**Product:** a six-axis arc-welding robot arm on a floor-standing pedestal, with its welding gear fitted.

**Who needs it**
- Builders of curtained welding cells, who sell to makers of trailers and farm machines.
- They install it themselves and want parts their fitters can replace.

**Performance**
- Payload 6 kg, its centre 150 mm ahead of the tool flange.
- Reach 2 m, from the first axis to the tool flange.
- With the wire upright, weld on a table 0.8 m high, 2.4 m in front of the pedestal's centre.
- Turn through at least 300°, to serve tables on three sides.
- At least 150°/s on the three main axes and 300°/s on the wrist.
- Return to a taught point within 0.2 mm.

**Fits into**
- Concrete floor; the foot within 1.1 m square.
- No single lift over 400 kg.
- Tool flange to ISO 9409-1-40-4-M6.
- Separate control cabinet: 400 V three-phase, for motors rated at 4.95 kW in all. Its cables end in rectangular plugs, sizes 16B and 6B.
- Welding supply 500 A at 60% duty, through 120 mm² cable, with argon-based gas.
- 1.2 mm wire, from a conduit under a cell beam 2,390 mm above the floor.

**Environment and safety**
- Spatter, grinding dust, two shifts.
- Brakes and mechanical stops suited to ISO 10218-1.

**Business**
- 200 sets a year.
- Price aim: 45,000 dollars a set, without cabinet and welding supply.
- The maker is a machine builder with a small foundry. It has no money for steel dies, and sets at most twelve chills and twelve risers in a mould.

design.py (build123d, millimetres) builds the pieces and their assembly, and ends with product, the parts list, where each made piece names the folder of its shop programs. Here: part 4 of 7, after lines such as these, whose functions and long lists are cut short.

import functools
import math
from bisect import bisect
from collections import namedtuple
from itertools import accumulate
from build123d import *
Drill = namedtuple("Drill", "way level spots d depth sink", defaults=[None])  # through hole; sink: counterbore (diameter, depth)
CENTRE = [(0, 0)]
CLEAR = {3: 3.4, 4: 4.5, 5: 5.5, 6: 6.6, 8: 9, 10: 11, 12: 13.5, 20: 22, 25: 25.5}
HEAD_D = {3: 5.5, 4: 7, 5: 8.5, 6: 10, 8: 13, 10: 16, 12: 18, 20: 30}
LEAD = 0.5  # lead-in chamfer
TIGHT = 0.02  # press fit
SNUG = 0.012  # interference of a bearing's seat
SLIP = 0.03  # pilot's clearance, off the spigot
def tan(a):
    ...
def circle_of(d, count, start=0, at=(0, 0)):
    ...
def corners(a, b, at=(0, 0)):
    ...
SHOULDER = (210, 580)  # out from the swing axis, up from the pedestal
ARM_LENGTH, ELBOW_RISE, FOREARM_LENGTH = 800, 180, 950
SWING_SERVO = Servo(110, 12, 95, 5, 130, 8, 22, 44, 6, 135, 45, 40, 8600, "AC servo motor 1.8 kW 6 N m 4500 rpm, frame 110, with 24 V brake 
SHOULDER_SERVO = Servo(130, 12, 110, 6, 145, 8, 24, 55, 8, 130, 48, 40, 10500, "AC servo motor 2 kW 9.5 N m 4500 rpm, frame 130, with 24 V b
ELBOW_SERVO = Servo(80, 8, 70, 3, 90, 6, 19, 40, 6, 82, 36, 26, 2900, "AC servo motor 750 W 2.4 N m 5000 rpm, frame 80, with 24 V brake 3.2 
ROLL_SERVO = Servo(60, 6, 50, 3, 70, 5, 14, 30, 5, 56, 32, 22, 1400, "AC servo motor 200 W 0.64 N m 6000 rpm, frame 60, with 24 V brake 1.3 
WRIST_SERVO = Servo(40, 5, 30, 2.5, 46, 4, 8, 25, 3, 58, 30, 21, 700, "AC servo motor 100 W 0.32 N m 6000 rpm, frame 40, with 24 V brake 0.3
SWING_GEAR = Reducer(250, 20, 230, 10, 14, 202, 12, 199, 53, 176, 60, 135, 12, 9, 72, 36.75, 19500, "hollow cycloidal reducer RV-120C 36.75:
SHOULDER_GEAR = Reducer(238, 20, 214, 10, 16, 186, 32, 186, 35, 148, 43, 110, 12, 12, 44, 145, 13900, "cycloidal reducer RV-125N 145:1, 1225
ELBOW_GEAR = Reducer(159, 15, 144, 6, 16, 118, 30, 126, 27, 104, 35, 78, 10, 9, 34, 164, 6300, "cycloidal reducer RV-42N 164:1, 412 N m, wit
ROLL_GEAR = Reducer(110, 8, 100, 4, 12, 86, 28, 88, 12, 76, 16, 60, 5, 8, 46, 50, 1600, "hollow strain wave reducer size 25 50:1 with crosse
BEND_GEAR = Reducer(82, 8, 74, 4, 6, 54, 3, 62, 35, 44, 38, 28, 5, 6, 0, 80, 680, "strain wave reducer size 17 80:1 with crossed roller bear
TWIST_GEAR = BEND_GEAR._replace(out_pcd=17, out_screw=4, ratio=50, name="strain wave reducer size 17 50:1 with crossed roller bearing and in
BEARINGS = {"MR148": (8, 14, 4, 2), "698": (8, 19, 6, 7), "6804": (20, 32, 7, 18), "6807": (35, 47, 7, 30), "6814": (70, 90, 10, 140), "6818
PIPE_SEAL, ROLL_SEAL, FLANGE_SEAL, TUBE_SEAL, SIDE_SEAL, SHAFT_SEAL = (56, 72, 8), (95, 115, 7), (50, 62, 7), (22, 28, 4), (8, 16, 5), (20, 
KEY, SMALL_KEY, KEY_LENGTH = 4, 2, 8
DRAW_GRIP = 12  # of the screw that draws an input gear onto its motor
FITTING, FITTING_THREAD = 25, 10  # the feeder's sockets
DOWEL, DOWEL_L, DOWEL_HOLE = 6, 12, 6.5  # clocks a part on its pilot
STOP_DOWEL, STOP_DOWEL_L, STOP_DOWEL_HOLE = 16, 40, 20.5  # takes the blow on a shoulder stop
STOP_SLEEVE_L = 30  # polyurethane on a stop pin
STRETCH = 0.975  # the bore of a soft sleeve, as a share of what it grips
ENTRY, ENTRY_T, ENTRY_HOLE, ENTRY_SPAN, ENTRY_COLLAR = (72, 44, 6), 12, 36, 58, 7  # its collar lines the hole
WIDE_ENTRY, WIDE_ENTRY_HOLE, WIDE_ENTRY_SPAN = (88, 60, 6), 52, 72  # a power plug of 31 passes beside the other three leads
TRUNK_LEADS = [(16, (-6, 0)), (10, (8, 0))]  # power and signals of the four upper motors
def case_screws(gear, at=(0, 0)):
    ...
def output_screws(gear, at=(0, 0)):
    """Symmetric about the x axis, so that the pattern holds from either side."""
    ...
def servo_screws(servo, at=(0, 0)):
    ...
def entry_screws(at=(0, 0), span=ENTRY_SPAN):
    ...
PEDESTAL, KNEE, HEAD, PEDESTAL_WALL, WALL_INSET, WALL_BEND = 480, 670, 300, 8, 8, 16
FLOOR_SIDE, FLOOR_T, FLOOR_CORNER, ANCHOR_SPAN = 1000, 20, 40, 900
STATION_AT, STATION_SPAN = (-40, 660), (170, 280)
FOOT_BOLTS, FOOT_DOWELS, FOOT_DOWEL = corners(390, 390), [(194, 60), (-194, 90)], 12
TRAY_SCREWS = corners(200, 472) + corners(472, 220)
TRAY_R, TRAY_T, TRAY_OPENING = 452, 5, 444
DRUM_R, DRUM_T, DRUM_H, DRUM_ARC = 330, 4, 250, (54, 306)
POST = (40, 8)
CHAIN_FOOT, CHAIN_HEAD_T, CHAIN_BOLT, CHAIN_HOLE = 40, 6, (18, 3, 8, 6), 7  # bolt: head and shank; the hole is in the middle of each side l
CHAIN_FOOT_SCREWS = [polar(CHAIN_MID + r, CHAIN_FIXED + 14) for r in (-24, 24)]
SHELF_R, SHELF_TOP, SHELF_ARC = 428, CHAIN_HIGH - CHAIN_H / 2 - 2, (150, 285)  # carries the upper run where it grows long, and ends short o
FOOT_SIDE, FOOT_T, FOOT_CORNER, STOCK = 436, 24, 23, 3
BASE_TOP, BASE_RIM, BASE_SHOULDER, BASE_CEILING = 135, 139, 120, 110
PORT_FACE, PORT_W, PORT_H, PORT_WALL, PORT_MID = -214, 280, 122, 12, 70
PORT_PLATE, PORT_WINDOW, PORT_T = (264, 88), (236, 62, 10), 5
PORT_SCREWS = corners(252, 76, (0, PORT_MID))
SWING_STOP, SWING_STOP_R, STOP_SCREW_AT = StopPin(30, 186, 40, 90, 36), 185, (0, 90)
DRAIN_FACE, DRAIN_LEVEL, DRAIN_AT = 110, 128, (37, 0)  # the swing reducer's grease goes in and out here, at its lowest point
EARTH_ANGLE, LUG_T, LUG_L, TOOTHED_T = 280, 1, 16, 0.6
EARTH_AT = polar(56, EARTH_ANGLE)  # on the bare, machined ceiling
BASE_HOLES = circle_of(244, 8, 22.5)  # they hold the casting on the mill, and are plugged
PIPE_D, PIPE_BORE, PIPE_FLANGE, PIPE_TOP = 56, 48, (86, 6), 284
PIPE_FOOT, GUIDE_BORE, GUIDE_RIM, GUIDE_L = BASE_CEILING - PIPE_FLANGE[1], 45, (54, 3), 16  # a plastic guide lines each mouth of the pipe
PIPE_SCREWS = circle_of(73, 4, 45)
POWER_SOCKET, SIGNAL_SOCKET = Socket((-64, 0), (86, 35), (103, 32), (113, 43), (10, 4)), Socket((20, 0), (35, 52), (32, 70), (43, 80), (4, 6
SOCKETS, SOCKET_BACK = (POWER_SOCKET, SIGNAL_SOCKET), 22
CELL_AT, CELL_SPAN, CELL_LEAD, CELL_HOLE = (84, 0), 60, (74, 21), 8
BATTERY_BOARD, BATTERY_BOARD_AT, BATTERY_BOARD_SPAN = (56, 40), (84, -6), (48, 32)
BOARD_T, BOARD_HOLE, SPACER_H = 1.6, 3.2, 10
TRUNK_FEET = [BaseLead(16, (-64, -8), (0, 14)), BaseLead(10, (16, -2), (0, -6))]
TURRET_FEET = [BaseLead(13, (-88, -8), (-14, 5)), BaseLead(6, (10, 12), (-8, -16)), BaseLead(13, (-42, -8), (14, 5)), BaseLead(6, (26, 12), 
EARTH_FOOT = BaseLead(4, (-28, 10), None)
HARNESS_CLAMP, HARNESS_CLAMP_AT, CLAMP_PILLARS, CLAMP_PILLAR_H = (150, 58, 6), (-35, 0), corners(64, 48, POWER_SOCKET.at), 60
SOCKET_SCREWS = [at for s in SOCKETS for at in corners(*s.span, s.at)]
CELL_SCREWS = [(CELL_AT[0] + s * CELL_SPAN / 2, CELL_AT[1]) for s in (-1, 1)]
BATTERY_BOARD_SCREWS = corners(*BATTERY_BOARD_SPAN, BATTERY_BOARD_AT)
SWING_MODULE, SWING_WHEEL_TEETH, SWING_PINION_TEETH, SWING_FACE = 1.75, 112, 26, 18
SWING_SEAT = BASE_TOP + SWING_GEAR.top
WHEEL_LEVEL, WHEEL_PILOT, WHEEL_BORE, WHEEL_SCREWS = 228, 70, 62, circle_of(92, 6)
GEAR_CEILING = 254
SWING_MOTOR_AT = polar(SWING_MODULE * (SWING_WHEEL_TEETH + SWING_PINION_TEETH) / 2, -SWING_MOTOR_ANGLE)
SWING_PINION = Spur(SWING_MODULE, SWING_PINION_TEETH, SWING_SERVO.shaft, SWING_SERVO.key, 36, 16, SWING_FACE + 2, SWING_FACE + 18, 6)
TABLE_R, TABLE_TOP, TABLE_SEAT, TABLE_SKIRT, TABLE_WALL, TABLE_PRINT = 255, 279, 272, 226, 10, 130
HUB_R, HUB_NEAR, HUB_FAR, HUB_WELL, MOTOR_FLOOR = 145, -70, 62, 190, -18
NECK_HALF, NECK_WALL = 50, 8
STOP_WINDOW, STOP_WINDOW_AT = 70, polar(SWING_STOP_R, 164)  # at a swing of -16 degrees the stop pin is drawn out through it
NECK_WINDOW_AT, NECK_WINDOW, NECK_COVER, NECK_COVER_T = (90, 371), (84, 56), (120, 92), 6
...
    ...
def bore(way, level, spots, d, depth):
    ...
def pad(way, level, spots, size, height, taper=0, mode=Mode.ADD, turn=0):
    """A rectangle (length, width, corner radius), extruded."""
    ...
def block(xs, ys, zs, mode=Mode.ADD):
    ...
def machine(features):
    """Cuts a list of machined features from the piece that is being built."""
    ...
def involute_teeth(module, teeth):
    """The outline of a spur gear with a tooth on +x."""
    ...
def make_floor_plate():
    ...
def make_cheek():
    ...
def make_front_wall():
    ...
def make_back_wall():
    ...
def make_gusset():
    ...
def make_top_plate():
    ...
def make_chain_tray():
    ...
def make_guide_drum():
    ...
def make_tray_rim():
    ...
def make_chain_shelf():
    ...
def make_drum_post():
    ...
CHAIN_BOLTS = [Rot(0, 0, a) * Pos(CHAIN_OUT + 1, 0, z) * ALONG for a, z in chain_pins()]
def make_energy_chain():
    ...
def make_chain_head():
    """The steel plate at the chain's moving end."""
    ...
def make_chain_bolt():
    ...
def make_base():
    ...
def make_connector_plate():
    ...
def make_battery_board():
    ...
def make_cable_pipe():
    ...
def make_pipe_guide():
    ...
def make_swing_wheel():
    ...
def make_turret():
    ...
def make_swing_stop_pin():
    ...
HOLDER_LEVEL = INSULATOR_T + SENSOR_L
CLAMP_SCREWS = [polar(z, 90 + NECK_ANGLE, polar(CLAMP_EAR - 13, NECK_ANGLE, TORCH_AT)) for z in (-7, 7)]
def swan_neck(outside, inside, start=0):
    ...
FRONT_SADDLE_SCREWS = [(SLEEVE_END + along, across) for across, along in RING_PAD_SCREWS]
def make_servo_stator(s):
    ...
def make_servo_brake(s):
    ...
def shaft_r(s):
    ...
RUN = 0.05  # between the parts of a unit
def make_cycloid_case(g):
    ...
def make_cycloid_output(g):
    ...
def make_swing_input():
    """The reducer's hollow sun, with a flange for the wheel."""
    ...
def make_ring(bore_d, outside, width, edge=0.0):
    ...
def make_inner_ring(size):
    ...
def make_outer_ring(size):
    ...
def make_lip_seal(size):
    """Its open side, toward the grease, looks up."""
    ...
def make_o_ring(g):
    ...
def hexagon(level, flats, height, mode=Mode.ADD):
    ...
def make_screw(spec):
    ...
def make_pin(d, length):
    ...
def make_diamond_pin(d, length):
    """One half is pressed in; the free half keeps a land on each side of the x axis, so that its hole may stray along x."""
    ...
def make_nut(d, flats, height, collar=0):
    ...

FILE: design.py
def make_earth_lug():
    with BuildPart() as lug:
        boss("+Z", 0, CENTRE, 10, LUG_T)
        block((-LUG_L, 0), (-2.5, 2.5), (0, LUG_T))
        boss("+X", -LUG_L, [(0, 3)], 5.6, 8)
        bore("+Z", LUG_T, CENTRE, 5.3, LUG_T)
    return lug.part


@functools.cache
def make_key(width):
    with BuildPart() as key:
        pad("+X", -width / 2, CENTRE, (width, KEY_LENGTH, width / 2), width)
    return key.part


@functools.cache
def make_spacer(d, flats, height, stud):
    with BuildPart() as spacer:
        hexagon(0, flats, height)
        boss("-Z", 0, CENTRE, d, stud)
        bore("+Z", height, CENTRE, d, min(3 * d, height - 2))
    return spacer.part


def make_grease_pipe():
    with BuildPart() as pipe:
        add(make_spacer(8, GREASE_PIPE_FLATS, GREASE_PIPE_L, 8))
        bore("+Z", GREASE_PIPE_L, CENTRE, 4, GREASE_PIPE_L + 8)
    return pipe.part


def make_stop_sleeve(pin):
    return make_ring(STRETCH * pin.d, pin.sleeve, STOP_SLEEVE_L, 1)


def make_stop_pad():
    with BuildPart() as buffer:
        pad("+Y", STOP_BLOCK[1] / 2, [(0, STOP_BLOCK[2] - STOP_PAD[2] / 2)], (STOP_PAD[0] - 4, STOP_PAD[2], 4), STOP_PAD[1])
    return buffer.part


def make_entry_frame(leads, size, hole, span):
    with BuildPart() as frame:
        pad("+Z", 0, CENTRE, size, ENTRY_T)
        put(make_ring(hole - 4, hole - 0.6, ENTRY_COLLAR), "-Z", 0)
        for d, at in leads:
            bore("+Z", ENTRY_T, [at], d, ENTRY_T)
        bore("+Z", ENTRY_T, entry_screws(span=span), CLEAR[5], ENTRY_T)
    return frame.part


def make_harness_clamp():
    with BuildPart() as clamp:
        pad("-Z", 0, [HARNESS_CLAMP_AT], HARNESS_CLAMP, ENTRY_T)
        for lead in (*TRUNK_FEET, *TURRET_FEET, EARTH_FOOT):
            bore("+Z", 0, [lead.clamp], lead.d, ENTRY_T)
        bore("+Z", 0, CLAMP_PILLARS, CLEAR[5], ENTRY_T)
    return clamp.part


def make_lead_clip():
    with BuildPart() as clip:
        block((-CLIP_W / 2, CLIP_W / 2), (CLIP_LEAD[0], CLIP_W / 2), (-2 * CLIP_T, 0))
        boss("+X", -CLIP_W / 2, [(CLIP_LEAD[0], -CLIP_LEAD[1])], 2 * CLIP_LEAD[1], CLIP_W)
        bore("+X", CLIP_W / 2, [(CLIP_LEAD[0], -CLIP_LEAD[1])], 2 * (CLIP_LEAD[1] - CLIP_T) - 0.2, CLIP_W)
        bore("+Z", 0, CENTRE, CLEAR[4], 2 * CLIP_T)
    return clip.part


def make_trunk_clamp():
    length, high, wide = TRUNK_CLAMP
    with BuildPart() as clamp:
        pad("-Y", 0, [TRUNK_CLAMP_AT], (length, wide, 4), high)
        for d, (x, _) in TRUNK_LEADS:
            bore("+Z", TONGUE_END, [(TONGUE_X + x, -high / 2)], d, 2 * wide)
        bore("+Y", 0, TRUNK_CLAMP_SCREWS, CLEAR[5], high)
    return clamp.part


Fitting = namedtuple("Fitting", "d height tail_d tail bore")
WIRE_INLET, TORCH_SOCKET = Fitting(28, 60, 10, 106, 3), Fitting(46, 44, 18, 94, 3)
CURRENT_SOCKET, CONTROL_SOCKET, GAS_VALVE = Fitting(32, 56, 21, 24, 0), Fitting(34, 44, 18, 16, 0), Fitting(36, 50, 12, 34, 4)


@functools.cache
def make_fitting(f):
    """Socket or valve on an M25 x 1.5 neck."""
    with BuildPart() as fitting:
        hexagon(0, 32, 6)
        add(turned([(0, 6), (f.d / 2, 6), (f.d / 2, 0.6 * f.height), (0.39 * f.d, f.height), (0, f.height)]))
        boss("-Z", 0, CENTRE, FITTING, FITTING_THREAD)
        if f.tail:
            boss("-Z", 0, CENTRE, f.tail_d, f.tail)
        if f.bore:
            bore("+Z", f.height, CENTRE, f.bore, f.height + f.tail + FITTING_THREAD)
    return fitting.part


def make_grommet(hole, wall, bore_d, lip):
    r, rim = hole / 2, min(6, hole / 3)
    return turned([(bore_d / 2, lip), (r + rim, lip, 2), (r + rim, 0), (r, 0), (r, -wall), (r + 1.5, -wall), (r - 1, -wall - 4), (bore_d / 2, -wall - 4)])


def make_blanking_grommet(hole, wall, lip):
    with BuildPart() as grommet:
        add(make_grommet(hole, wall, hole - 8, lip))
        boss("+Z", lip - 3, CENTRE, hole, 3)
    return grommet.part


def make_zero_hole_plug():
    head, high, shank, length = ZERO_PLUG
    return turned([(0, -length), (shank / 2, -length, LEAD), (shank / 2, 0), (head / 2, 0), (head / 2, high, LEAD), (0, high)])


def make_notch_grommet():
    """Split; it grips its leads, and its groove slides into the notch in the cover's rim."""
    wall, depth = COVER_WALL + COVER_PANEL_RISE, MOTOR_FACE - NOTCH_AT[0]
    with BuildPart() as grommet:
        for level, wide, high in ((-3, NOTCH + 6, 3), (0, NOTCH, wall + 0.5), (wall + 0.5, NOTCH + 6, 1.5)):
            pad("+Z", level, [(wide / 2, 0)], (2 * wide, wide, wide / 2), high)
        split(bisect_by=Plane.YZ.offset(depth), keep=Keep.BOTTOM)
        for d, at in NOTCH_LEADS:
            bore("+Z", wall + 2, [at], d, wall + 5)
    return grommet.part


def make_socket(s):
    (wide, high), (columns, rows) = s.hole, s.contacts
    with BuildPart() as socket:
        pad("+Z", 0, CENTRE, (*s.flange, 4), 4)
        pad("+Z", -SOCKET_BACK, CENTRE, (wide - 1, high - 1, 3), 50)
        pad("+Z", 12, CENTRE, (wide - 6, high - 6, 2), 16, mode=Mode.SUBTRACT)
        with Locations((0, 0, 12)), GridLocations((wide - 8) / columns, (high - 8) / rows, columns, rows):
            Cylinder(1.25, 10, align=FROM_BASE)
        bore("+Z", 4, corners(*s.span), CLEAR[4], 4)
    return socket.part


def make_battery():
    with BuildPart() as case:
        pad("+Z", 0, CENTRE, (CELL_SPAN + 10, 11, 4), 3)
        pad("+Z", 0, CENTRE, (40, 60, 5), 22)
        bore("+Z", 3, [(x - CELL_AT[0], y) for x, y in CELL_SCREWS], CLEAR[4], 3)
        bore("-Z", 0, [(CELL_LEAD[0] - CELL_AT[0], CELL_LEAD[1])], CELL_HOLE + 7, 4)
    return case.part


def make_junction():
    (y, z), (length, high, wide) = JUNCTION_AT, JUNCTION
    with BuildPart() as junction:
        block((MOTOR_FACE - length, MOTOR_FACE), (y - high / 2, y + high / 2), (z - wide / 2, z + wide / 2))
        pad("-X", MOTOR_FACE, [(y, JUNCTION_SCREWS[0][1])], (high + 22, 13, 4), 4)
        for d, at in TRUNK_PLUGS:
            boss("-X", MOTOR_FACE - length, [at], d - 4, 4)
            boss("-X", MOTOR_FACE - length - 4, [at], d, TRUNK_PLUG_L - 4)
        bore("+X", MOTOR_FACE, JUNCTION_SCREWS, CLEAR[4], 4)
    return junction.part


def make_lead_coupling():
    (x, y), (wide, length, high), screw = COUPLING_AT, COUPLING, WELL_SCREWS[2]
    with BuildPart() as coupling:
        pad("-Z", 0, [((x + screw[0]) / 2, screw[1])], (screw[0] - x + 12, 12, 6), COUPLING_FOOT)
        pad("-Y", y + length / 2, [(x, -high / 2)], (wide, high, 3), length)
        pad("-Y", y + 3, [(x, -high / 2 - 1)], (wide + 3, high + 2, 3), 6)
        bore("+Z", 0, [screw], CLEAR[4], COUPLING_FOOT)
    return coupling.part


def make_eye_bolt():
    with BuildPart() as bolt:
        add(turned([(0, -20), (6, -20, 0.6), (6, 0), (15, 0), (15, 6), (8, 12), (0, 12)]))
        with Locations((0, 0, 29)):
            Torus(21, 6, rotation=(90, 0, 0))
    return bolt.part


HOSE_D, HOSE_AT = 38, (-78, 24)


@functools.cache
def make_hose_clamp():
    with BuildPart() as clamp:
        pad("+Z", 0, [(0, HOSE_AT[0] / 2 + 7)], (28, 14 - HOSE_AT[0], 6), 4)
        boss("+X", -14, [HOSE_AT], HOSE_D + 10, 28)
        bore("+X", 14, [HOSE_AT], HOSE_D + 2, 28)
        bore("+Z", 4, CENTRE, CLEAR[8], 4)
    return clamp.part


def cord_line():
    """The plane at the hanger's ring that looks along the cord, and the distance to the balancer's axis."""
    way = Vector(BALANCER_AT) - Vector(HANGER_AT) - Vector(HANGER_RING)
    return Plane(HANGER_RING, z_dir=way), way.length


def make_hanger():
    """The balancer's moving part: its cord, and the conduit's clamp with ring and tag."""
    along, span = cord_line()
    with BuildPart() as hanger:
        boss("+X", -20, CENTRE, 34, 60)
        with Locations(HANGER_RING):
            Torus(11, 3, rotation=(90, 0, 0))
        with Locations(along.offset(11)):
            Cylinder(CORD_D / 2, span - 11 - BALANCER_MOUTH + 10, align=FROM_BASE)
        boss("-Z", -12, [(28, 0)], 8, 30)
        with Locations(Pos(40, 0, -64) * Rot(0, -30, 0)):
            Box(56, 40, 60)
        bore("+X", 40, CENTRE, CONDUIT_D, 60)
    return hanger.part


def make_balancer():
    with BuildPart() as balancer:
        put(turned([(0, -26), (54, -26, 8), (54, 26, 8), (0, 26)]), "+Y", 0)
        with Locations(Plane(z_dir=cord_line()[0].z_dir, origin=(0, 0, 0)).offset(-BALANCER_MOUTH)):
            Cylinder(9, 20, align=FROM_BASE)
            Cylinder(CORD_D / 2 + RUN, 12, align=FROM_BASE, mode=Mode.SUBTRACT)
        with Locations((0, 0, 66)):
            Torus(16, 4, rotation=(90, 0, 0))
        pad("-Z", BALANCER_DROP, CENTRE, BEAM_FOOT, 6)
    return balancer.part


def make_wire_coupling():
    with BuildPart() as coupling:
        pad("+Z", 0, CENTRE, BEAM_FOOT, 6)
        add(turned([(0, 6), (14, 6), (14, 40), (11, WIRE_COUPLING_L), (0, WIRE_COUPLING_L)]))
        bore("+Z", WIRE_COUPLING_L, CENTRE, 3, WIRE_COUPLING_L)
    return coupling.part


# ---------------------------------------------------------------- bought: welding gear
def make_collision_sensor():
    neck = SENSOR_L - 12
    with BuildPart() as sensor:
        add(turned([(0, -3), (10, -3, LEAD), (10, 0), (INSULATOR_D / 2, 0, 1), (INSULATOR_D / 2, neck, 1.5), (SENSOR_BODY / 2, neck), (SENSOR_BODY / 2, SENSOR_L, LEAD), (0, SENSOR_L)]))
        with Locations(Rot(0, 0, 45) * Pos(INSULATOR_D / 2, 0, 20) * ALONG):
            Cylinder(8, 20)
        machine([Drill("+Z", neck, SENSOR_SCREWS, CLEAR[5], neck, (9.5, SENSOR_SINK))])
        bore("+Z", SENSOR_L, HOLDER_SCREWS, 5, 14)
        bore("+Z", SENSOR_L, HOLDER_DOWELS, DOWEL, DOWEL_L / 2)
        bore("-Z", 0, SENSOR_DOWEL, DOWEL, DOWEL_L / 2)
    return sensor.part

def make_torch_body():
    (rear, front), r, (x, z) = TORCH_ENDS, TORCH_D / 2, NECK_SCREW_AT
    with BuildPart() as head:
        add(turned([(TORCH_BORE / 2, rear), (r - 1, rear), (r + 3, rear + 40), (r + 3, -CLAMP_L / 2), (r, -CLAMP_L / 2), (r, front - 10), (r - 5, front), (NECK_D / 2, front, LEAD),
                    (NECK_D / 2, front - NECK_SOCKET), (TORCH_BORE / 2, front - NECK_SOCKET)]))
        pad("-Z", -CLAMP_L / 2, [(TORCH_PIN_AT[0] + 3, 0)], (16, 10, 5), 8)
        put(make_pin(TORCH_PIN - SNUG, 12), "+Z", -CLAMP_L / 2 - 4, [TORCH_PIN_AT])
        block((0, r), (-NECK_SLIT / 2, NECK_SLIT / 2), (front - NECK_SOCKET + 1, front), Mode.SUBTRACT)
        block((-NECK_D / 2 - 3.5, 0), (-(NECK_PIN + TIGHT) / 2, (NECK_PIN + TIGHT) / 2), (front - NECK_SOCKET + NECK_PIN_AT - 3, front), Mode.SUBTRACT)
        bore("+Y", r, [(x, z)], HEAD_D[4] + 0.5, r - NECK_SCREW_SEAT)
        bore("+Y", r, [(x, z)], CLEAR[4], r)
        bore("-Y", -r, [(x, z)], 4, r)
    return head.part


def make_neck_boot():
    """Covers the neck's clamp and its screw."""
    front, r, neck, t = TORCH_ENDS[1], STRETCH * TORCH_D / 2, STRETCH * (NECK_D / 2 + 1), BOOT_WALL
    return turned([(r, CLAMP_L / 2 + 2), (r + t, CLAMP_L / 2 + 2, LEAD), (r + t, front - 4), (neck + t, front + 10), (neck + t, front + 16, LEAD), (neck, front + 16), (neck, front + 9), (r, front - 5)])


def make_neck_sleeve():
    return swan_neck(NECK_D + 2, NECK_D, NECK_SOCKET + 1)


def make_nozzle_bush():
    """Its skirt laps over the tip holder's collar and the neck's sleeve."""
    r, free = NECK_D / 2, NOZZLE_THREAD[1] - COLLAR_T + 1
    return turned([(r + 0.2, 0), (r + 1.1, 0), (r + 1.1, -BUSH_SKIRT), (12, -BUSH_SKIRT, LEAD), (12, BUSH_RIM), (10 + TIGHT, BUSH_RIM), (10 + TIGHT, BUSH_L, LEAD), (r, BUSH_L), (r, free), (r + 0.2, free)])


def make_contact_tip():
    return turned([(0.7, -TIP_THREAD), (TIP_THREAD / 2, -TIP_THREAD, LEAD), (TIP_THREAD / 2, 0), (5, 0), (5, TIP_L - 8), (3, TIP_L), (0.7, TIP_L)])


def make_wire_drive():
    """Insulating foot, and roll plate with wire guides, the lower rolls' pins, and a post and two rods for the pressure arms."""
    (y, z), floor, back = WIRE_AT, BOX_Y[0] + BOX_T, DRIVE_PLATE + DRIVE_PLATE_T
    with BuildPart() as drive:
        pad("+Y", floor, [(DRIVE_X, 0)], (160, 80, 8), DRIVE_FOOT)
        block((DRIVE_X - 63, DRIVE_X + 63), (floor, y + 6), (DRIVE_PLATE, back))
        for x in (-57, 0, 57):
            block((DRIVE_X + x - 6, DRIVE_X + x + 6), (y - 6, y + 6), (z - 7, DRIVE_PLATE))
        bore("+X", DRIVE_X + 63, [WIRE_AT], 3, 126)
        boss("-Z", DRIVE_PLATE, FEED_ROLLS[2:], 12 - RUN, ROLL_PIN)
        bore("-Z", DRIVE_PLATE - ROLL_PIN, FEED_ROLLS[2:], 8, 15)
        bore("+Z", back, circle_of(FEED_MOTOR_PCD, 2, 0, FEED_MOTOR_AT), CLEAR[5], DRIVE_PLATE_T)
        bore("+Z", back, [FEED_MOTOR_AT], 10, DRIVE_PLATE_T)
        block((DRIVE_X - 14, DRIVE_X + 14), (y - 6, UPPER_ROLL_Y + 8), (back, back + 8))
        boss("-Z", back, circle_of(2 * ARM_PIVOT, 2, 0, (DRIVE_X, UPPER_ROLL_Y)), 6 - RUN, DRIVE_PLATE_T)
        boss("+Y", y + 6, SPRING_RODS, ROD_D, KNOB_LEVEL + KNOB[1] - y - 6)
        bore("+Y", floor + DRIVE_FOOT, DRIVE_SCREWS, CLEAR[6], DRIVE_FOOT)
    return drive.part


def make_pressure_arm():
    with BuildPart() as lever:
        pad("+Z", DRIVE_PLATE, [((ARM_SPRING + 7) / 2, 0)], (ARM_SPRING + 6, PRESSURE_ARM, 4), DRIVE_PLATE_T)
        boss("-Z", DRIVE_PLATE, [(ROLL_SPAN / 2, 0)], 12 - RUN, ROLL_PIN)
        bore("-Z", DRIVE_PLATE - ROLL_PIN, [(ROLL_SPAN / 2, 0)], 8, 15)
        bore("-Z", DRIVE_PLATE, [(ARM_PIVOT, 0)], 6, DRIVE_PLATE_T)
        bore("+Y", PRESSURE_ARM / 2, [(ARM_SPRING, SPRING_RODS[0][1])], ROD_D + 1.5, PRESSURE_ARM)
    return lever.part


def make_feed_motor():
    with BuildPart() as motor:
        add(turned([(5, 0), (42, 0), (42, 20, 2), (34, 20), (34, 48, 3), (22, 48), (22, 56, 2), (0, 56), (0, 40), (5, 40)]))
        bore("-Z", 0, circle_of(FEED_MOTOR_PCD, 2), 5, 14)
    return motor.part


def feed_gear(teeth):
    extrude(involute_teeth(1, teeth).moved(Pos(0, 0, ROLL_W / 2)), FEED_FACE, dir=(0, 0, 1))


def make_feed_motor_shaft():
    with BuildPart() as shaft:
        boss("+Z", ROLL_W / 2, CENTRE, 10 - RUN, 58)
        feed_gear(FEED_TEETH)
    return shaft.part


@functools.cache
def make_feed_roll():
    """The grooves of two rolls pinch the wire: shut, they leave room for 1.08."""
    r, half = ROLL_TEETH / 2 - 0.2, ROLL_W / 2
    with BuildPart() as roll:
        add(turned([(0, -half), (r, -half, LEAD), (r, -0.6), (r - 0.5, 0), (r, 0.6), (r, half - 2), (r - 2, half), (0, half)]))
        feed_gear(ROLL_TEETH)
        bore("-Z", -half, CENTRE, 12, ROLL_W + FEED_FACE)
    return roll.part


def wall_plate():
    pad("+Z", 0, CENTRE, (STATION_SPAN[0] + 26, STATION_SPAN[1] + 26, 8), 8)
    bore("+Z", 8, corners(*STATION_SPAN), CLEAR[8], 8)


def make_cleaning_station():
    """Cabinet with reamer, nozzle clamp, wire cutter and spray bottle."""
    with BuildPart() as station:
        wall_plate()
        pad("+Y", -145, [(0, 98)], (146, 184, 12), 255)
        pad("+Y", 110, [(8, 120)], (190, 130, 10), 12)
        boss("+Y", 122, [(30, 130)], 46, 46)
        boss("+Y", 168, [(30, 130)], 14, 34)
        block((-2, 100), (168, 186), (68, 104))
        block((48, 74), (122, 168), (72, 100))
        boss("+X", -74, [(140, 150)], 38, 60)
        block((-52, -40), (122, 215), (70, 120))
        boss("+Y", -120, [(-92, 150)], 44, 170)
        boss("-Y", -145, [(20, 150)], 44, 46)
    return station.part


def make_supply_box():
    with BuildPart() as box:
        wall_plate()
        pad("+Z", 8, CENTRE, (140, 240, 10), 90)
        boss("+Y", 120, [(0, 52)], 54, 24)
    return box.part


# ---------------------------------------------------------------- where the drives stand
def meshing(motor, wheel, wheel_teeth, pinion_teeth):
    """The motor's frame, turned so that its pinion's teeth lie in the wheel's gaps."""
    there, back = (wheel.inverse() * motor).position, (motor.inverse() * wheel).position
    sense = round(Plane(motor).z_dir.dot(Plane(wheel).z_dir))
    lead = math.degrees(math.atan2(there.Y, there.X)) * wheel_teeth / pinion_teeth
    return motor * Rot(0, 0, math.degrees(math.atan2(back.Y, back.X)) + sense * lead + 180 / pinion_teeth)


def up(z):
    return Pos(0, 0, z)


SWING_MOTOR = ON_TURRET * Pos(SWING_MOTOR_AT[0], TABLE_SEAT, SWING_MOTOR_AT[1]) * UPRIGHT * Rot(0, 0, 180)
SHOULDER_MOTOR = ON_TURRET * Pos(*SHOULDER, MOTOR_FLOOR) * Rot(0, 0, 90)
ELBOW_MOTOR = ON_ELBOW * up(MOTOR_FLOOR) * Rot(0, 0, 90)
ROLL_MOTOR = ON_ELBOW * Pos(MOTOR_FACE, *ROLL_MOTOR_AT) * ALONG * Rot(0, 0, 90)
BEND_MOTOR, TWIST_MOTOR = (ON_ELBOW * Pos(MOTOR_FACE, *at) * ALONG * Rot(0, 0, a) for at, a in ((BEND_MOTOR_AT, -90), (TWIST_MOTOR_AT, 90)))
SWING_ROTOR = meshing(SWING_MOTOR, ON_TABLE, SWING_WHEEL_TEETH, SWING_PINION_TEETH)
ROLL_ROTOR = meshing(ROLL_MOTOR, ON_SPINE, ROLL_WHEEL.teeth, ROLL_PINION.teeth)
BEND_ROTOR, TWIST_ROTOR = meshing(BEND_MOTOR, ON_TUBE, BEND_WHEEL.teeth, BEND_PINION.teeth), meshing(TWIST_MOTOR, ON_TUBE, TWIST_WHEEL.teeth, TWIST_PINION.teeth)
ON_SWING_PINION = SWING_ROTOR * up(SWING_SERVO.reach - SWING_PINION.length)
ON_ROLL_PINION, ON_BEND_PINION, ON_TWIST_PINION = (rotor * up(PINION_START - MOTOR_FACE) for rotor in (ROLL_ROTOR, BEND_ROTOR, TWIST_ROTOR))
SWING_CASE, SHOULDER_CASE, ELBOW_CASE = ON_TABLE * up(SWING_SEAT) * FLIP, ON_TURRET * Pos(*SHOULDER, HUB_FAR), ON_ELBOW * up(ELBOW_FAR)
ROLL_CASE, BEND_CASE, TWIST_CASE = ON_SPINE * up(ROLL_SEAT), ON_FORK * up(CARTRIDGE_SEAT) * FLIP, ON_NOSE * up(BODY_FRONT)
ON_APEX = ON_TUBE * up(APEX) * FLIP
CARTRIDGES = [ON_FORK * Pos(*MITRE_AT), ON_FORK * Pos(*MITRE_AT) * FLIP, ON_FORK * FLIP]  # bend drive, twist drive, trunnion
SIDE_SHAFTS = [CARTRIDGES[0] * Rot(0, 0, 180 / LARGE_MITRE.teeth), CARTRIDGES[1] * Rot(0, 0, 180 / SMALL_MITRE.teeth), ON_WRIST * FLIP * Rot(0, 0, 180 / SMALL_MITRE.teeth)]
PULLEYS = [at * up(PULLEY_AT) for at in (*SIDE_SHAFTS, ON_FORK)]
SMALL_MITRES = [ON_APEX, *SIDE_SHAFTS[1:], ON_NOSE]
SIDES = [ON_FORK, ON_FORK * FLIP]
IDLERS = [at * Pos(*IDLER_AT, FORK_FACE) for at in SIDES]
SIDE_WHEELS = (*MITRE_AT, PULLEY_R), (0, 0, PULLEY_R), (*IDLER_AT, -BEARINGS["698"][1] / 2)
SMALL_BEARINGS = [at * up(z) for at in CARTRIDGES for z in (CARTRIDGE_NOSE, PULLEY_AT - 6)] + [at * up(IDLER_LEVEL) for at in IDLERS]
HOLLOW_BEARINGS = [ON_TUBE * up(ROLL_FACE + HUB_WEB - 7), ON_TUBE * up(HUB_END + TUBE_NOSE - 7)]
MINIATURE_BEARINGS = [ON_TUBE * up(z) for z in (HOLLOW_START, MITRE_START + MITRE_L - BEARINGS["MR148"][2])]
ON_RETAINER, ON_NOSE_PLATE = ON_SPINE * up(BULKHEAD - RETAINER_T), ON_TUBE * up(HUB_END + TUBE_NOSE)
LARGE_BEARINGS = [ON_SPINE * up(BULKHEAD), ON_FORK * FLIP * up(CARTRIDGE_NOSE)]
CROSS_PINS = [at * up(PULLEY_PIN) for at in PULLEYS] + [at * up(SMALL_MITRE.back - MITRE_PIN) for at in SMALL_MITRES] + [SIDE_SHAFTS[0] * up(LARGE_MITRE.back - MITRE_PIN)]
KEYS = [ON_SPINE * Pos(OUTER_D / 2, 0, ROLL_WHEEL_AT + z) for z in OUTER_KEYS] + [ON_TUBE * Pos(HOLLOW_END / 2, 0, HOLLOW_START + HOLLOW_KEY), ON_TUBE * Pos(HOLLOW_D / 2, 0, MITRE_START + MITRE_KEY)]
DOWELS = [frame * Pos(*at, z - DOWEL_L / 2) for frame, z, spots in (
    (ON_SPINE, ELBOW_NOSE, SLEEVE_DOWEL), (ON_SPINE, SLEEVE_END, RING_DOWEL), (ON_TUBE, HUB_END, TUBE_DOWEL), (ON_TUBE, TUBE_END, FORK_DOWEL),
    (ON_FLANGE, 0, TOOL_PIN), (ON_FLANGE, INSULATOR_T, SENSOR_DOWEL), (ON_FLANGE, HOLDER_LEVEL, HOLDER_DOWELS)) for at in spots]
CHEEKS = [Pos(0, y, 0) * UPRIGHT for y in (PEDESTAL_WALL - PEDESTAL / 2, PEDESTAL / 2)]
GUSSETS = [Rot(0, 0, a) * Pos(PEDESTAL / 2 - WALL_INSET * (a % 180 == 0), 0, FLOOR_T) * UPRIGHT for a in (0, 90, 180, 270)]
POSTS = [ON_BASE * Rot(0, 0, a) * Pos(DRUM_R + 4 - POST[0] / 2, s * POST[1] / 2, TRAY_T) for a, s in zip(DRUM_ARC, (-1, 1))]
ON_STATION = Pos(STATION_AT[0], -PEDESTAL / 2, STATION_AT[1]) * UPRIGHT
ON_SUPPLY = Pos(STATION_AT[0], PEDESTAL / 2, STATION_AT[1]) * UPRIGHT * Rot(0, 180, 0)
ON_SWING_STOP, ON_ELBOW_STOP = ON_BASE * Pos(-SWING_STOP_R, 0, BASE_RIM - SWING_STOP.socket), ON_ELBOW * Pos(*ELBOW_STOP_AT, ELBOW_FAR - ELBOW_STOP.socket)
ON_STOP_BLOCKS = [ON_TURRET * Pos(*at, HUB_FAR) * Rot(0, 0, a + turn) for at, a, turn in zip(STOP_BLOCKS, STOP_ANGLES, (0, 180))]
STOP_DOWELS = [at * up(-STOP_DOWEL_L / 2) for at in (*ON_STOP_BLOCKS, ON_ARM * Pos(DOG_R, 0, ARM_NEAR))]
TRUNK_ENTRIES = [ON_TURRET * Pos(*NECK_WINDOW_AT, HUB_FAR + NECK_COVER_T), *(ON_ARM * Pos(*at, ARM_FAR + CAP_H) for at in ARM_AXES), ON_ELBOW * plane("-X", COVER_END + 2, COVER_ENTRY).location]
LEAD_ENTRY = ON_TURRET * plane("-Z", NECK_ENTRY_LEVEL, NECK_ENTRY).location
GREASE_PIPES = [ON_ELBOW * at for at in places("-Z", MOTOR_FLOOR, ELBOW_PLUGS)]
PRESSURE_ARMS = [ON_ELBOW * Pos(DRIVE_X, UPPER_ROLL_Y) * Rot(0, 0, a) for a in (180, 0)]
REAR = {name: ON_ELBOW * plane("-X", BOX_X[0], at).location for name, at in REAR_FITTINGS.items()}
FRONT = {name: ON_ELBOW * plane("+X", BOX_X[1], at).location for name, at in FRONT_FITTINGS.items()}
ON_VALVE = REAR["gas"] * up(-BOX_T) * FLIP
FITTINGS = [REAR["wire"], REAR["current"], ON_VALVE, REAR["control"], FRONT["sensor"], FRONT["torch"]]
ON_BATTERY_BOARD = ON_PORT * Pos(*BATTERY_BOARD_AT, -SPACER_H) * FLIP
FEEDER_BOARD_LEVEL = BOX_Y[0] + BOX_T + SPACER_H
ON_FEEDER_BOARD = ON_ELBOW * plane("+Y", FEEDER_BOARD_LEVEL, FEEDER_BOARD_AT).location
SPACERS = [ON_PORT * at for at in places("-Z", 0, BATTERY_BOARD_SCREWS)] + [ON_ELBOW * at for at in places("+Y", BOX_Y[0] + BOX_T, FEEDER_BOARD_SCREWS)]
ON_FEED_SHAFT = ON_ELBOW * Pos(*FEED_MOTOR_AT, WIRE_AT[1])
LOWER_ROLLS = [meshing(ON_ELBOW * Pos(*at, WIRE_AT[1]), ON_FEED_SHAFT, FEED_TEETH, ROLL_TEETH) for at in FEED_ROLLS[2:]]
UPPER_ROLLS = [meshing(ON_ELBOW * Pos(*at, WIRE_AT[1]), lower, ROLL_TEETH, ROLL_TEETH) for at, lower in zip(FEED_ROLLS[1::-1], LOWER_ROLLS)]
ON_NECK, ON_LUG = ON_TORCH * up(TORCH_ENDS[1] - NECK_SOCKET), ON_BASE * Pos(*EARTH_AT, BASE_CEILING - TOOTHED_T) * Rot(0, 0, EARTH_ANGLE + 180) * FLIP
GROMMET_LEVEL, NOTCH_LEVEL = ((MOTOR_FACE + 2 - x) * tan(1.1) - ELBOW_HALF - COVER_PANEL_RISE for x in (COVER_GROMMET[0] + GROMMET_HOLE / 2 + 6, MOTOR_FACE))
WINDOW_LEVEL = TABLE_TOP - (STOP_WINDOW_AT[1] - STOP_WINDOW / 2) * tan(1.1)
ON_HARNESS_CLAMP, ON_CLIP = ON_PORT * up(-CLAMP_PILLAR_H), ON_ELBOW * Pos(*CLIP_SCREW, FRONT_SADDLE_CUTS[0].level)
PIPE_GUIDES = [ON_BASE * up(PIPE_FOOT) * FLIP, ON_BASE * up(PIPE_TOP)]
ON_WIRE_COUPLING, CORD_MOUTH = Pos(WIRE_COUPLING_AT) * FLIP, Pos(HANGER_AT) * cord_line()[0].offset(cord_line()[1] - BALANCER_MOUTH).location


# ---------------------------------------------------------------- screws: size, body, and the faces that their heads bear on
# Cap screws are 12.9. All but the earth screw, the grease plugs and those in nylon-insert or clinch nuts are set with thread lock, which also seals the holes that open into grease.
# The faces of motors, reducers' outputs, cable pipe, cartridges and covers are set on liquid gasket.
def on(frame, way, level, spots):
    return [frame * at for at in places(way, level, spots)]


def servo_seats(motor, s):
    return on(motor, "-Z", -s.flange, servo_screws(s))


def case_seats(case, g):
    return on(case, "+Z", g.flange, case_screws(g))


def set_screw_seat(wheel, z, s, length):
    return on(wheel, "-X", -shaft_r(s) - length, [(0, z)])


def entry_seats(*frames, span=ENTRY_SPAN):
    return [seat for frame in frames for seat in on(frame, "+Z", ENTRY_T, entry_screws(span=span))]


def dowel_seats(frame, way, level, spots):
    """Of a round pin and a diamond pin, whose x axis points to the round one."""
    first, second = on(frame, way, level, spots)
    there = (second.inverse() * first).position
    return first, second * Rot(0, 0, math.degrees(math.atan2(there.Y, there.X)))


FOOT_PINS, PLATE_PINS = dowel_seats(ON_BASE, "+Z", -15, FOOT_DOWELS), on(ON_ELBOW, "-X", ELBOW_REAR + PLATE_DOWEL_L / 2, MOTOR_PLATE_DOWELS)
STOP_NUTS = on(ON_BASE, "-Z", 0, CHAIN_FOOT_SCREWS) + on(ON_ELBOW, "-Y", DECK_LEVEL - SADDLE_T, DECK_SCREWS)
CLINCH_NUTS = on(ON_ELBOW, "+Z", BOX_Z[0] + HOOD_T + BOX_T, NEAR_HOOD_SCREWS) + on(ON_ELBOW, "-Z", BOX_Z[1] - HOOD_T - BOX_T, FAR_HOOD_SCREWS)
SCREWS = {
    "Tray screw": ("ISO4762 M8x20", "ground", on(ON_BASE, "+Z", TRAY_T, TRAY_SCREWS)),
    "Foot bolt": ("ISO4762 M20x50", "ground", on(ON_BASE, "+Z", FOOT_T + 3, FOOT_BOLTS)),
    "Swing output screw": ("ISO4762 M12x45", "ground", on(ON_BASE, "-Z", BASE_CEILING, output_screws(SWING_GEAR))),
    "Pipe screw": ("ISO4762 M5x16", "ground", on(ON_BASE, "-Z", PIPE_FOOT, PIPE_SCREWS)),
    "Stop pin screw": ("ISO4026 M8x25", "ground", on(ON_BASE, "-X", -SWING_STOP_R - (SWING_STOP.shank - SLIP) / 2 - 25, [STOP_SCREW_AT])),
    "Base plug": ("ISO4026 M8x10", "ground", on(ON_BASE, "+Z", BASE_SHOULDER, BASE_HOLES)),
    "Swing drain plug": ("ISO4026 M8x10", "ground", on(ON_BASE, "+X", DRAIN_FACE, [(0, DRAIN_LEVEL)])),
    "Connector plate screw": ("ISO4762 M5x14", "ground", on(ON_BASE, "-Y", PORT_FACE - PORT_T, PORT_SCREWS)),
    "Socket screw": ("ISO4762 M4x8", "ground", on(ON_PORT, "+Z", PORT_T + 4, SOCKET_SCREWS) + on(ON_PORT, "+Z", PORT_T + 3, CELL_SCREWS)),
    "Harness clamp screw": ("ISO4762 M5x20", "ground", on(ON_HARNESS_CLAMP, "-Z", -ENTRY_T, CLAMP_PILLARS)),
    "Earth screw": ("ISO4762 M5x12", "ground", [ON_LUG * up(LUG_T)]),
    "Battery board screw": ("ISO4762 M3x8", "ground", on(ON_BATTERY_BOARD, "+Z", BOARD_T, corners(*BATTERY_BOARD_SPAN))),
    "Chain foot screw": ("ISO4762 M6x55", "ground", on(ON_BASE, "+Z", TRAY_T + CHAIN_FOOT, CHAIN_FOOT_SCREWS)),
    "Station screw": ("ISO4762 M8x16", "ground", on(ON_STATION, "+Z", 8, corners(*STATION_SPAN))),
    "Supply box screw": ("ISO4762 M8x16", "ground", on(ON_SUPPLY, "+Z", 8, corners(*STATION_SPAN))),
    "Swing wheel screw": ("ISO4762 M6x30", "swing wheel", on(ON_TABLE, "+Z", WHEEL_LEVEL + SWING_FACE, WHEEL_SCREWS)),
    "Swing pinion screw": ("ISO4026 M6x6", "swing rotor", set_screw_seat(ON_SWING_PINION, SWING_PINION.start / 2, SWING_SERVO, 6)),
    "Shoulder input screw": ("ISO4762 M8x25", "shoulder rotor", [SHOULDER_MOTOR * up(SHOULDER_SERVO.reach + DRAW_GRIP)]),
    "Elbow input screw": ("ISO4762 M6x20", "elbow rotor", [ELBOW_MOTOR * up(ELBOW_SERVO.reach + DRAW_GRIP)]),
    "Roll pinion screw": ("ISO4026 M4x5", "roll rotor", set_screw_seat(ON_ROLL_PINION, ROLL_PINION.start / 2, ROLL_SERVO, 5)),
    "Bend pinion screw": ("ISO4026 M3x4", "bend rotor", set_screw_seat(ON_BEND_PINION, BEND_PINION.start / 2, WRIST_SERVO, 4)),
    "Twist pinion screw": ("ISO4026 M3x4", "twist rotor", set_screw_seat(ON_TWIST_PINION, TWIST_PINION.start / 2, WRIST_SERVO, 4)),
    "Swing case screw": ("ISO4762 M10x35", "turret", case_seats(SWING_CASE, SWING_GEAR)),
    "Swing motor screw": ("ISO4762 M8x25", "turret", servo_seats(SWING_MOTOR, SWING_SERVO)),
    "Swing grease plug": ("ISO4026 M10x10", "turret", on(ON_TURRET, "+Y", TABLE_TOP, SWING_PLUGS)),

    "Shoulder case screw": ("ISO4762 M10x35", "turret", case_seats(SHOULDER_CASE, SHOULDER_GEAR)),
    "Shoulder motor screw": ("ISO4762 M8x25", "turret", servo_seats(SHOULDER_MOTOR, SHOULDER_SERVO)),
    "Shoulder grease plug": ("ISO4026 M10x10", "turret", on(ON_TURRET, "-Z", MOTOR_FLOOR, SHOULDER_PLUGS)),
    "Stop block screw": ("ISO4762 M10x45", "turret", on(ON_TURRET, "+Z", HUB_FAR + STOP_BLOCK[2] - 11, STOP_BLOCK_SCREWS)),
    "Neck plug": ("ISO4026 M8x8", "turret", on(ON_TURRET, "-Z", 0.5 - NECK_HALF, NECK_HOLES)),
    "Neck cover screw": ("ISO4762 M5x16", "turret", on(ON_TURRET, "+Z", HUB_FAR + NECK_COVER_T, NECK_COVER_SCREWS)),
    "Neck entry screw": ("ISO4762 M5x18", "turret", entry_seats(TRUNK_ENTRIES[0]) + entry_seats(LEAD_ENTRY, span=WIDE_ENTRY_SPAN)),
    "Driver screw": ("ISO4762 M8x20", "turret", on(ON_TURRET, "+Y", TABLE_SEAT + DRIVER_T, DRIVER_SCREWS)),
    "Chain head screw": ("ISO4762 M6x12", "turret", on(ON_TURRET, "+Y", TABLE_SEAT + DRIVER_T, CHAIN_HEAD_SCREWS)),
    "Guard screw": ("ISO4762 M6x14", "turret", on(ON_TURRET, "+Y", TABLE_SEAT + DRIVER_T + GUARD_T, GUARD_SCREWS)),
    "Shoulder output screw": ("ISO4762 M12x40", "lower arm", on(ON_ARM, "+Z", ARM_WEB, output_screws(SHOULDER_GEAR))),
    "Elbow output screw": ("ISO4762 M10x35", "lower arm", on(ON_ARM, "+Z", ARM_WEB, output_screws(ELBOW_GEAR, ARM_AXES[1]))),
    "Arm cap screw": ("ISO4762 M5x16", "lower arm", on(ON_ARM, "+Z", ARM_FAR + CAP_T, [s for at in ARM_AXES for s in circle_of(CAP_PCD, 6, 30, at)])),
    "Cap entry screw": ("ISO4762 M5x20", "lower arm", entry_seats(*TRUNK_ENTRIES[1:3])),
    "Arm plate screw": ("ISO4762 M8x16", "lower arm", on(ON_ARM, "-Z", ARM_NEAR - PLATE_T - 2, PLATE_SCREWS)),
    "Stop dog screw": ("ISO4762 M10x35", "lower arm", on(ON_ARM, "-Z", ARM_NEAR - DOG_SIZE[2] + 11, DOG_SCREWS)),
    "Hose clamp screw": ("ISO4762 M8x20", "lower arm", on(ON_ARM, "+Z", ARM_FAR + 4, CLAMP_SPOTS)),
    "Elbow case screw": ("ISO4762 M6x30", "elbow", case_seats(ELBOW_CASE, ELBOW_GEAR)),
    "Elbow motor screw": ("ISO4762 M6x20", "elbow", servo_seats(ELBOW_MOTOR, ELBOW_SERVO)),
    "Elbow grease plug": ("ISO4026 M8x10", "elbow", [at * up(GREASE_PIPE_L) for at in GREASE_PIPES]),
    "Well cover screw": ("ISO7380 M4x10", "elbow", [at * up(COUPLING_FOOT * (k == 2)) for k, at in enumerate(on(ON_ELBOW, "-Z", ELBOW_NEAR - WELL_COVER_T, WELL_SCREWS))]),
    "Lid screw": ("ISO4762 M4x8", "elbow", on(ON_ELBOW, "-Z", LID_LEVEL - LID_T, LID_SCREWS)),
    "Gear room plug": ("ISO4026 M10x10", "elbow", on(ON_ELBOW, "-Z", 3 - ELBOW_HALF, GEAR_PLUG) + on(ON_ELBOW, "+Z", ELBOW_HALF - 3, GEAR_PLUG)),
    "Housing plug": ("ISO4026 M8x8", "elbow", on(ON_ELBOW, "-Z", 1 - ELBOW_HALF, HOUSING_HOLES) + on(ON_ELBOW, "+Z", ELBOW_HALF - 1, HOUSING_HOLES)),
    "Motor plate screw": ("ISO4762 M6x18", "elbow", on(ON_ELBOW, "-X", MOTOR_FACE + 6.5, MOTOR_PLATE_SCREWS)),
    "Roll motor screw": ("ISO4762 M5x16", "elbow", servo_seats(ROLL_MOTOR, ROLL_SERVO)),
    "Wrist motor screw": ("ISO4762 M4x14", "elbow", servo_seats(BEND_MOTOR, WRIST_SERVO) + servo_seats(TWIST_MOTOR, WRIST_SERVO) + on(ON_ELBOW, "-X", MOTOR_FACE - 4, JUNCTION_SCREWS)),
    "Motor cover screw": ("ISO4762 M5x16", "elbow", on(ON_ELBOW, "-X", COVER_END + 2, PILLARS)),
    "Cover entry screw": ("ISO4762 M5x20", "elbow", entry_seats(TRUNK_ENTRIES[3])),
    "Retainer screw": ("ISO4762 M4x10", "elbow", on(ON_RETAINER, "-Z", 0, RETAINER_SCREWS)),
    "Sleeve screw": ("ISO4762 M8x25", "elbow", on(ON_SPINE, "+Z", ELBOW_NOSE + SLEEVE_WEB, SLEEVE_SCREWS)),
    "Nose ring screw": ("ISO4762 M6x55", "elbow", on(ON_SPINE, "+Z", RING_END - RING_SINK, RING_SCREWS)),
    "Roll case screw": ("ISO4762 M4x18", "elbow", case_seats(ROLL_CASE, ROLL_GEAR)),
    "Rear saddle screw": ("ISO4762 M6x14", "elbow", on(ON_ELBOW, "+Y", ELBOW_PAD + SADDLE_T, SADDLE_SCREWS)),
    "Front saddle screw": ("ISO4762 M5x10", "elbow", on(ON_ELBOW, "+Y", ELBOW_RISE + RING_PAD + SADDLE_T, FRONT_SADDLE_SCREWS)),
    "Clip screw": ("ISO4762 M4x6", "elbow", on(ON_CLIP, "-Z", -2 * CLIP_T, CENTRE)),
    "Deck screw": ("ISO4762 M6x20", "elbow", on(ON_ELBOW, "+Y", DECK_LEVEL + DECK_T, DECK_SCREWS)),
    "Insulator screw": ("ISO4762 M6x18", "elbow", on(ON_ELBOW, "-Y", DECK_LEVEL, SHIM_SCREWS)),
    "Mast screw": ("ISO4762 M6x12", "elbow", on(ON_ELBOW, "+Y", DECK_LEVEL + DECK_T + MAST_T, MAST_SCREWS)),
    "Trunk clamp screw": ("ISO4762 M5x35", "elbow", on(ON_ELBOW, "-Y", DECK_LEVEL - TRUNK_CLAMP[1], TRUNK_CLAMP_SCREWS)),
    "Wire drive screw": ("ISO4762 M6x20", "elbow", on(ON_ELBOW, "+Y", BOX_Y[0] + BOX_T + DRIVE_FOOT, DRIVE_SCREWS)),
    "Feed motor screw": ("ISO4762 M5x20", "elbow", on(ON_ELBOW, "-Z", DRIVE_PLATE, circle_of(FEED_MOTOR_PCD, 2, 0, FEED_MOTOR_AT))),
    "Feed roll screw": ("ISO7380 M8x12", "elbow", on(ON_ELBOW, "-Z", DRIVE_PLATE - ROLL_PIN, FEED_ROLLS)),
    "Feeder board screw": ("ISO4762 M3x8", "elbow", on(ON_FEEDER_BOARD, "+Z", BOARD_T, corners(*FEEDER_BOARD_SPAN))),
    "Hood screw": ("ISO7380 M4x8", "elbow", on(ON_ELBOW, "-Z", BOX_Z[0], NEAR_HOOD_SCREWS) + on(ON_ELBOW, "+Z", BOX_Z[1], FAR_HOOD_SCREWS)),
    "Roll output screw": ("ISO4762 M5x20", "forearm", on(ON_TUBE, "+Z", ROLL_FACE + HUB_WEB, output_screws(ROLL_GEAR))),
    "Tube screw": ("ISO4762 M6x20", "forearm", on(ON_TUBE, "+Z", HUB_END + TUBE_FLANGE, TUBE_SCREWS)),
    "Fork screw": ("ISO4762 M6x25", "forearm", on(ON_TUBE, "-Z", TUBE_END - TUBE_WEB, FORK_SCREWS)),
    "Nose plate screw": ("ISO4762 M4x8", "forearm", on(ON_NOSE_PLATE, "+Z", NOSE_PLATE_T, NOSE_PLATE_SCREWS)),
    "Fork grease plug": ("ISO4026 M8x10", "forearm", [seat for f in FORK_PLUGS for seat in on(ON_FORK, f.way, f.level, f.spots)]),
    "Cartridge screw": ("ISO4762 M4x16", "forearm", [seat for at in CARTRIDGES for seat in on(at, "+Z", CARTRIDGE_SEAT, circle_of(CARTRIDGE_PCD, 4, 45))]),
    "Bend case screw": ("ISO4762 M4x16", "forearm", on(BEND_CASE, "-Z", 0, case_screws(BEND_GEAR))),
    "Idler screw": ("ISO4762 M5x12", "forearm", [at * Pos(IDLER_THROW, 0, IDLER_FOOT[1]) for at in IDLERS]),
    "Side cover screw": ("ISO4762 M5x35", "forearm", [seat for at in SIDES for seat in on(at, "+Z", FORK_FACE + SIDE_SINK, SIDE_SCREWS)]),
    "Bend output screw": ("ISO4762 M5x16", "wrist", on(ON_WRIST, "-Z", BODY_FLOOR, output_screws(BEND_GEAR))),
    "Wrist grease plug": ("ISO4026 M8x10", "wrist", [seat for f in BODY_PLUGS for seat in on(ON_WRIST, f.way, f.level, f.spots)]),
    "Nose cap screw": ("ISO4762 M4x50", "wrist", on(TWIST_CASE, "+Z", TWIST_GEAR.flange + NOSE_L - NOSE_SINK, case_screws(TWIST_GEAR))),
    "Twist output screw": ("ISO4762 M4x18", "flange", on(ON_FLANGE, "+Z", -TOOL_BORE_DEPTH, output_screws(TWIST_GEAR))),
    "Tool screw": ("ISO4762 M6x18", "flange", on(ON_FLANGE, "+Z", INSULATOR_T - 9 + 1.6, TOOL_SCREWS)),
    "Sensor screw": ("ISO4762 M5x55", "flange", on(ON_FLANGE, "+Z", HOLDER_LEVEL - 12 - SENSOR_SINK, SENSOR_SCREWS)),
    "Holder screw": ("ISO4762 M5x25", "flange", on(ON_FLANGE, "+Z", HOLDER_LEVEL + HOLDER_T, HOLDER_SCREWS)),
    "Clamp screw": ("ISO4762 M6x35", "flange", on(ON_FLANGE, "+Y", HOLDER_W / 2 - 8, CLAMP_SCREWS)),
    "Neck screw": ("ISO4762 M4x14", "flange", on(ON_TORCH, "+Y", NECK_SCREW_SEAT, [NECK_SCREW_AT])),
}


def screws(name):
    spec, _, seats = SCREWS[name]
    return [at * make_screw(spec) for at in seats]


def several(frames, piece):
    return [at * piece for at in frames]


if __name__ == "__main__":
    assembly = Compound(children=[
        make_floor_plate(),  # Floor plate-1
        *several(CHEEKS, make_cheek()),  # Cheek
        UPRIGHT * make_front_wall(),  # Front wall-1
        UPRIGHT * make_back_wall(),  # Back wall-1
        *several(GUSSETS, make_gusset()),  # Gusset
        ON_BASE * make_top_plate(),  # Top plate-1
        ON_STATION * make_cleaning_station(),  # Cleaning station-1
        ON_SUPPLY * make_supply_box(),  # Supply box-1
        Pos(HANGER_AT) * make_hanger(),  # Conduit hanger-1
        Pos(BALANCER_AT) * make_balancer(),  # Conduit balancer-1
        ON_WIRE_COUPLING * make_wire_coupling(),  # Wire coupling-1
        ON_BASE * make_chain_tray(),  # Chain tray-1
        ON_BASE * up(TRAY_T) * make_guide_drum(),  # Guide drum-1
        ON_BASE * up(TRAY_T) * make_tray_rim(),  # Tray rim-1
        *several(POSTS, make_drum_post()),  # Drum post
        ON_BASE * up(SHELF_TOP - TRAY_T) * make_chain_shelf(),  # Chain shelf-1
        ON_BASE * make_energy_chain(),  # Energy chain-1
        *several((ON_BASE * at for at in CHAIN_BOLTS), make_chain_bolt()),  # Chain bolt
        ON_BASE * make_chain_head(),  # Chain head-1
        ON_BASE * make_base(),  # Base-1
        *several(STOP_NUTS, make_nut(6, 10, 5.2, 1.8)),  # Stop nut
        FOOT_PINS[0] * make_pin(FOOT_DOWEL, 30),  # Foot dowel-1
        FOOT_PINS[1] * make_diamond_pin(FOOT_DOWEL, 30),  # Foot diamond pin-1
        *several(on(ON_BASE, "+Z", FOOT_T, FOOT_BOLTS), make_ring(21, 37, 3)),  # Foot washer
        ON_BASE * up(PIPE_FOOT) * make_cable_pipe(),  # Cable pipe-1
        *several(PIPE_GUIDES, make_pipe_guide()),  # Pipe guide
        ON_SWING_STOP * make_swing_stop_pin(),  # Swing stop pin-1
        ON_SWING_STOP * up(SWING_STOP.length - STOP_SLEEVE_L) * make_stop_sleeve(SWING_STOP),  # Swing stop sleeve-1
        ON_PORT * make_connector_plate(),  # Connector plate-1
        ON_PORT * Pos(*POWER_SOCKET.at, PORT_T) * make_socket(POWER_SOCKET),  # Power socket-1
        ON_PORT * Pos(*SIGNAL_SOCKET.at, PORT_T) * make_socket(SIGNAL_SOCKET),  # Signal socket-1
        ON_PORT * Pos(*CELL_AT, PORT_T) * make_battery(),  # Encoder battery-1
        ON_PORT * Pos(*CELL_LEAD, PORT_T) * make_grommet(CELL_HOLE, PORT_T, 4.5, 3),  # Battery grommet-1
        *several(on(ON_PORT, "-Z", 0, CLAMP_PILLARS), make_spacer(5, 8, CLAMP_PILLAR_H, PORT_T)),  # Clamp pillar
        ON_HARNESS_CLAMP * make_harness_clamp(),  # Harness clamp-1
        ON_LUG * make_earth_lug(),  # Earth lug-1
        ON_LUG * up(-TOOTHED_T) * make_ring(5.3, 10, TOOTHED_T),  # Earth washer-1
        ON_BATTERY_BOARD * make_battery_board(),  # Battery board-1
        *several(SPACERS, make_spacer(3, 5.5, SPACER_H, 3)),  # Board spacer
        SWING_CASE * make_cycloid_case(SWING_GEAR),  # Swing reducer case-1
        ON_BASE * up(SWING_SEAT) * FLIP * make_cycloid_output(SWING_GEAR),  # Swing reducer output-1
        ON_TABLE * make_swing_input(),  # Swing reducer input-1
        SWING_CASE * up(-6.3) * make_o_ring(SWING_GEAR),  # Swing O-ring-1
        ON_TABLE * up(WHEEL_LEVEL) * make_swing_wheel(),  # Swing wheel-1
        ON_TABLE * up(GEAR_CEILING) * make_inner_ring("6814"),  # Wheel bearing inner-1
        ON_TABLE * up(GEAR_CEILING) * make_outer_ring("6814"),  # Wheel bearing outer-1
        ON_TABLE * up(GEAR_CEILING + 20) * FLIP * make_lip_seal(PIPE_SEAL),  # Pipe seal-1
        ON_TURRET * make_turret(),  # Turret-1
        ON_TURRET * plane("+Y", WINDOW_LEVEL, STOP_WINDOW_AT).location * make_blanking_grommet(STOP_WINDOW, WINDOW_LEVEL - GEAR_CEILING - 6, 4),  # Table grommet-1
        SWING_MOTOR * make_servo_stator(SWING_SERVO),  # Swing motor stator-1
        SWING_MOTOR * make_servo_brake(SWING_SERVO),  # Swing motor brake-1
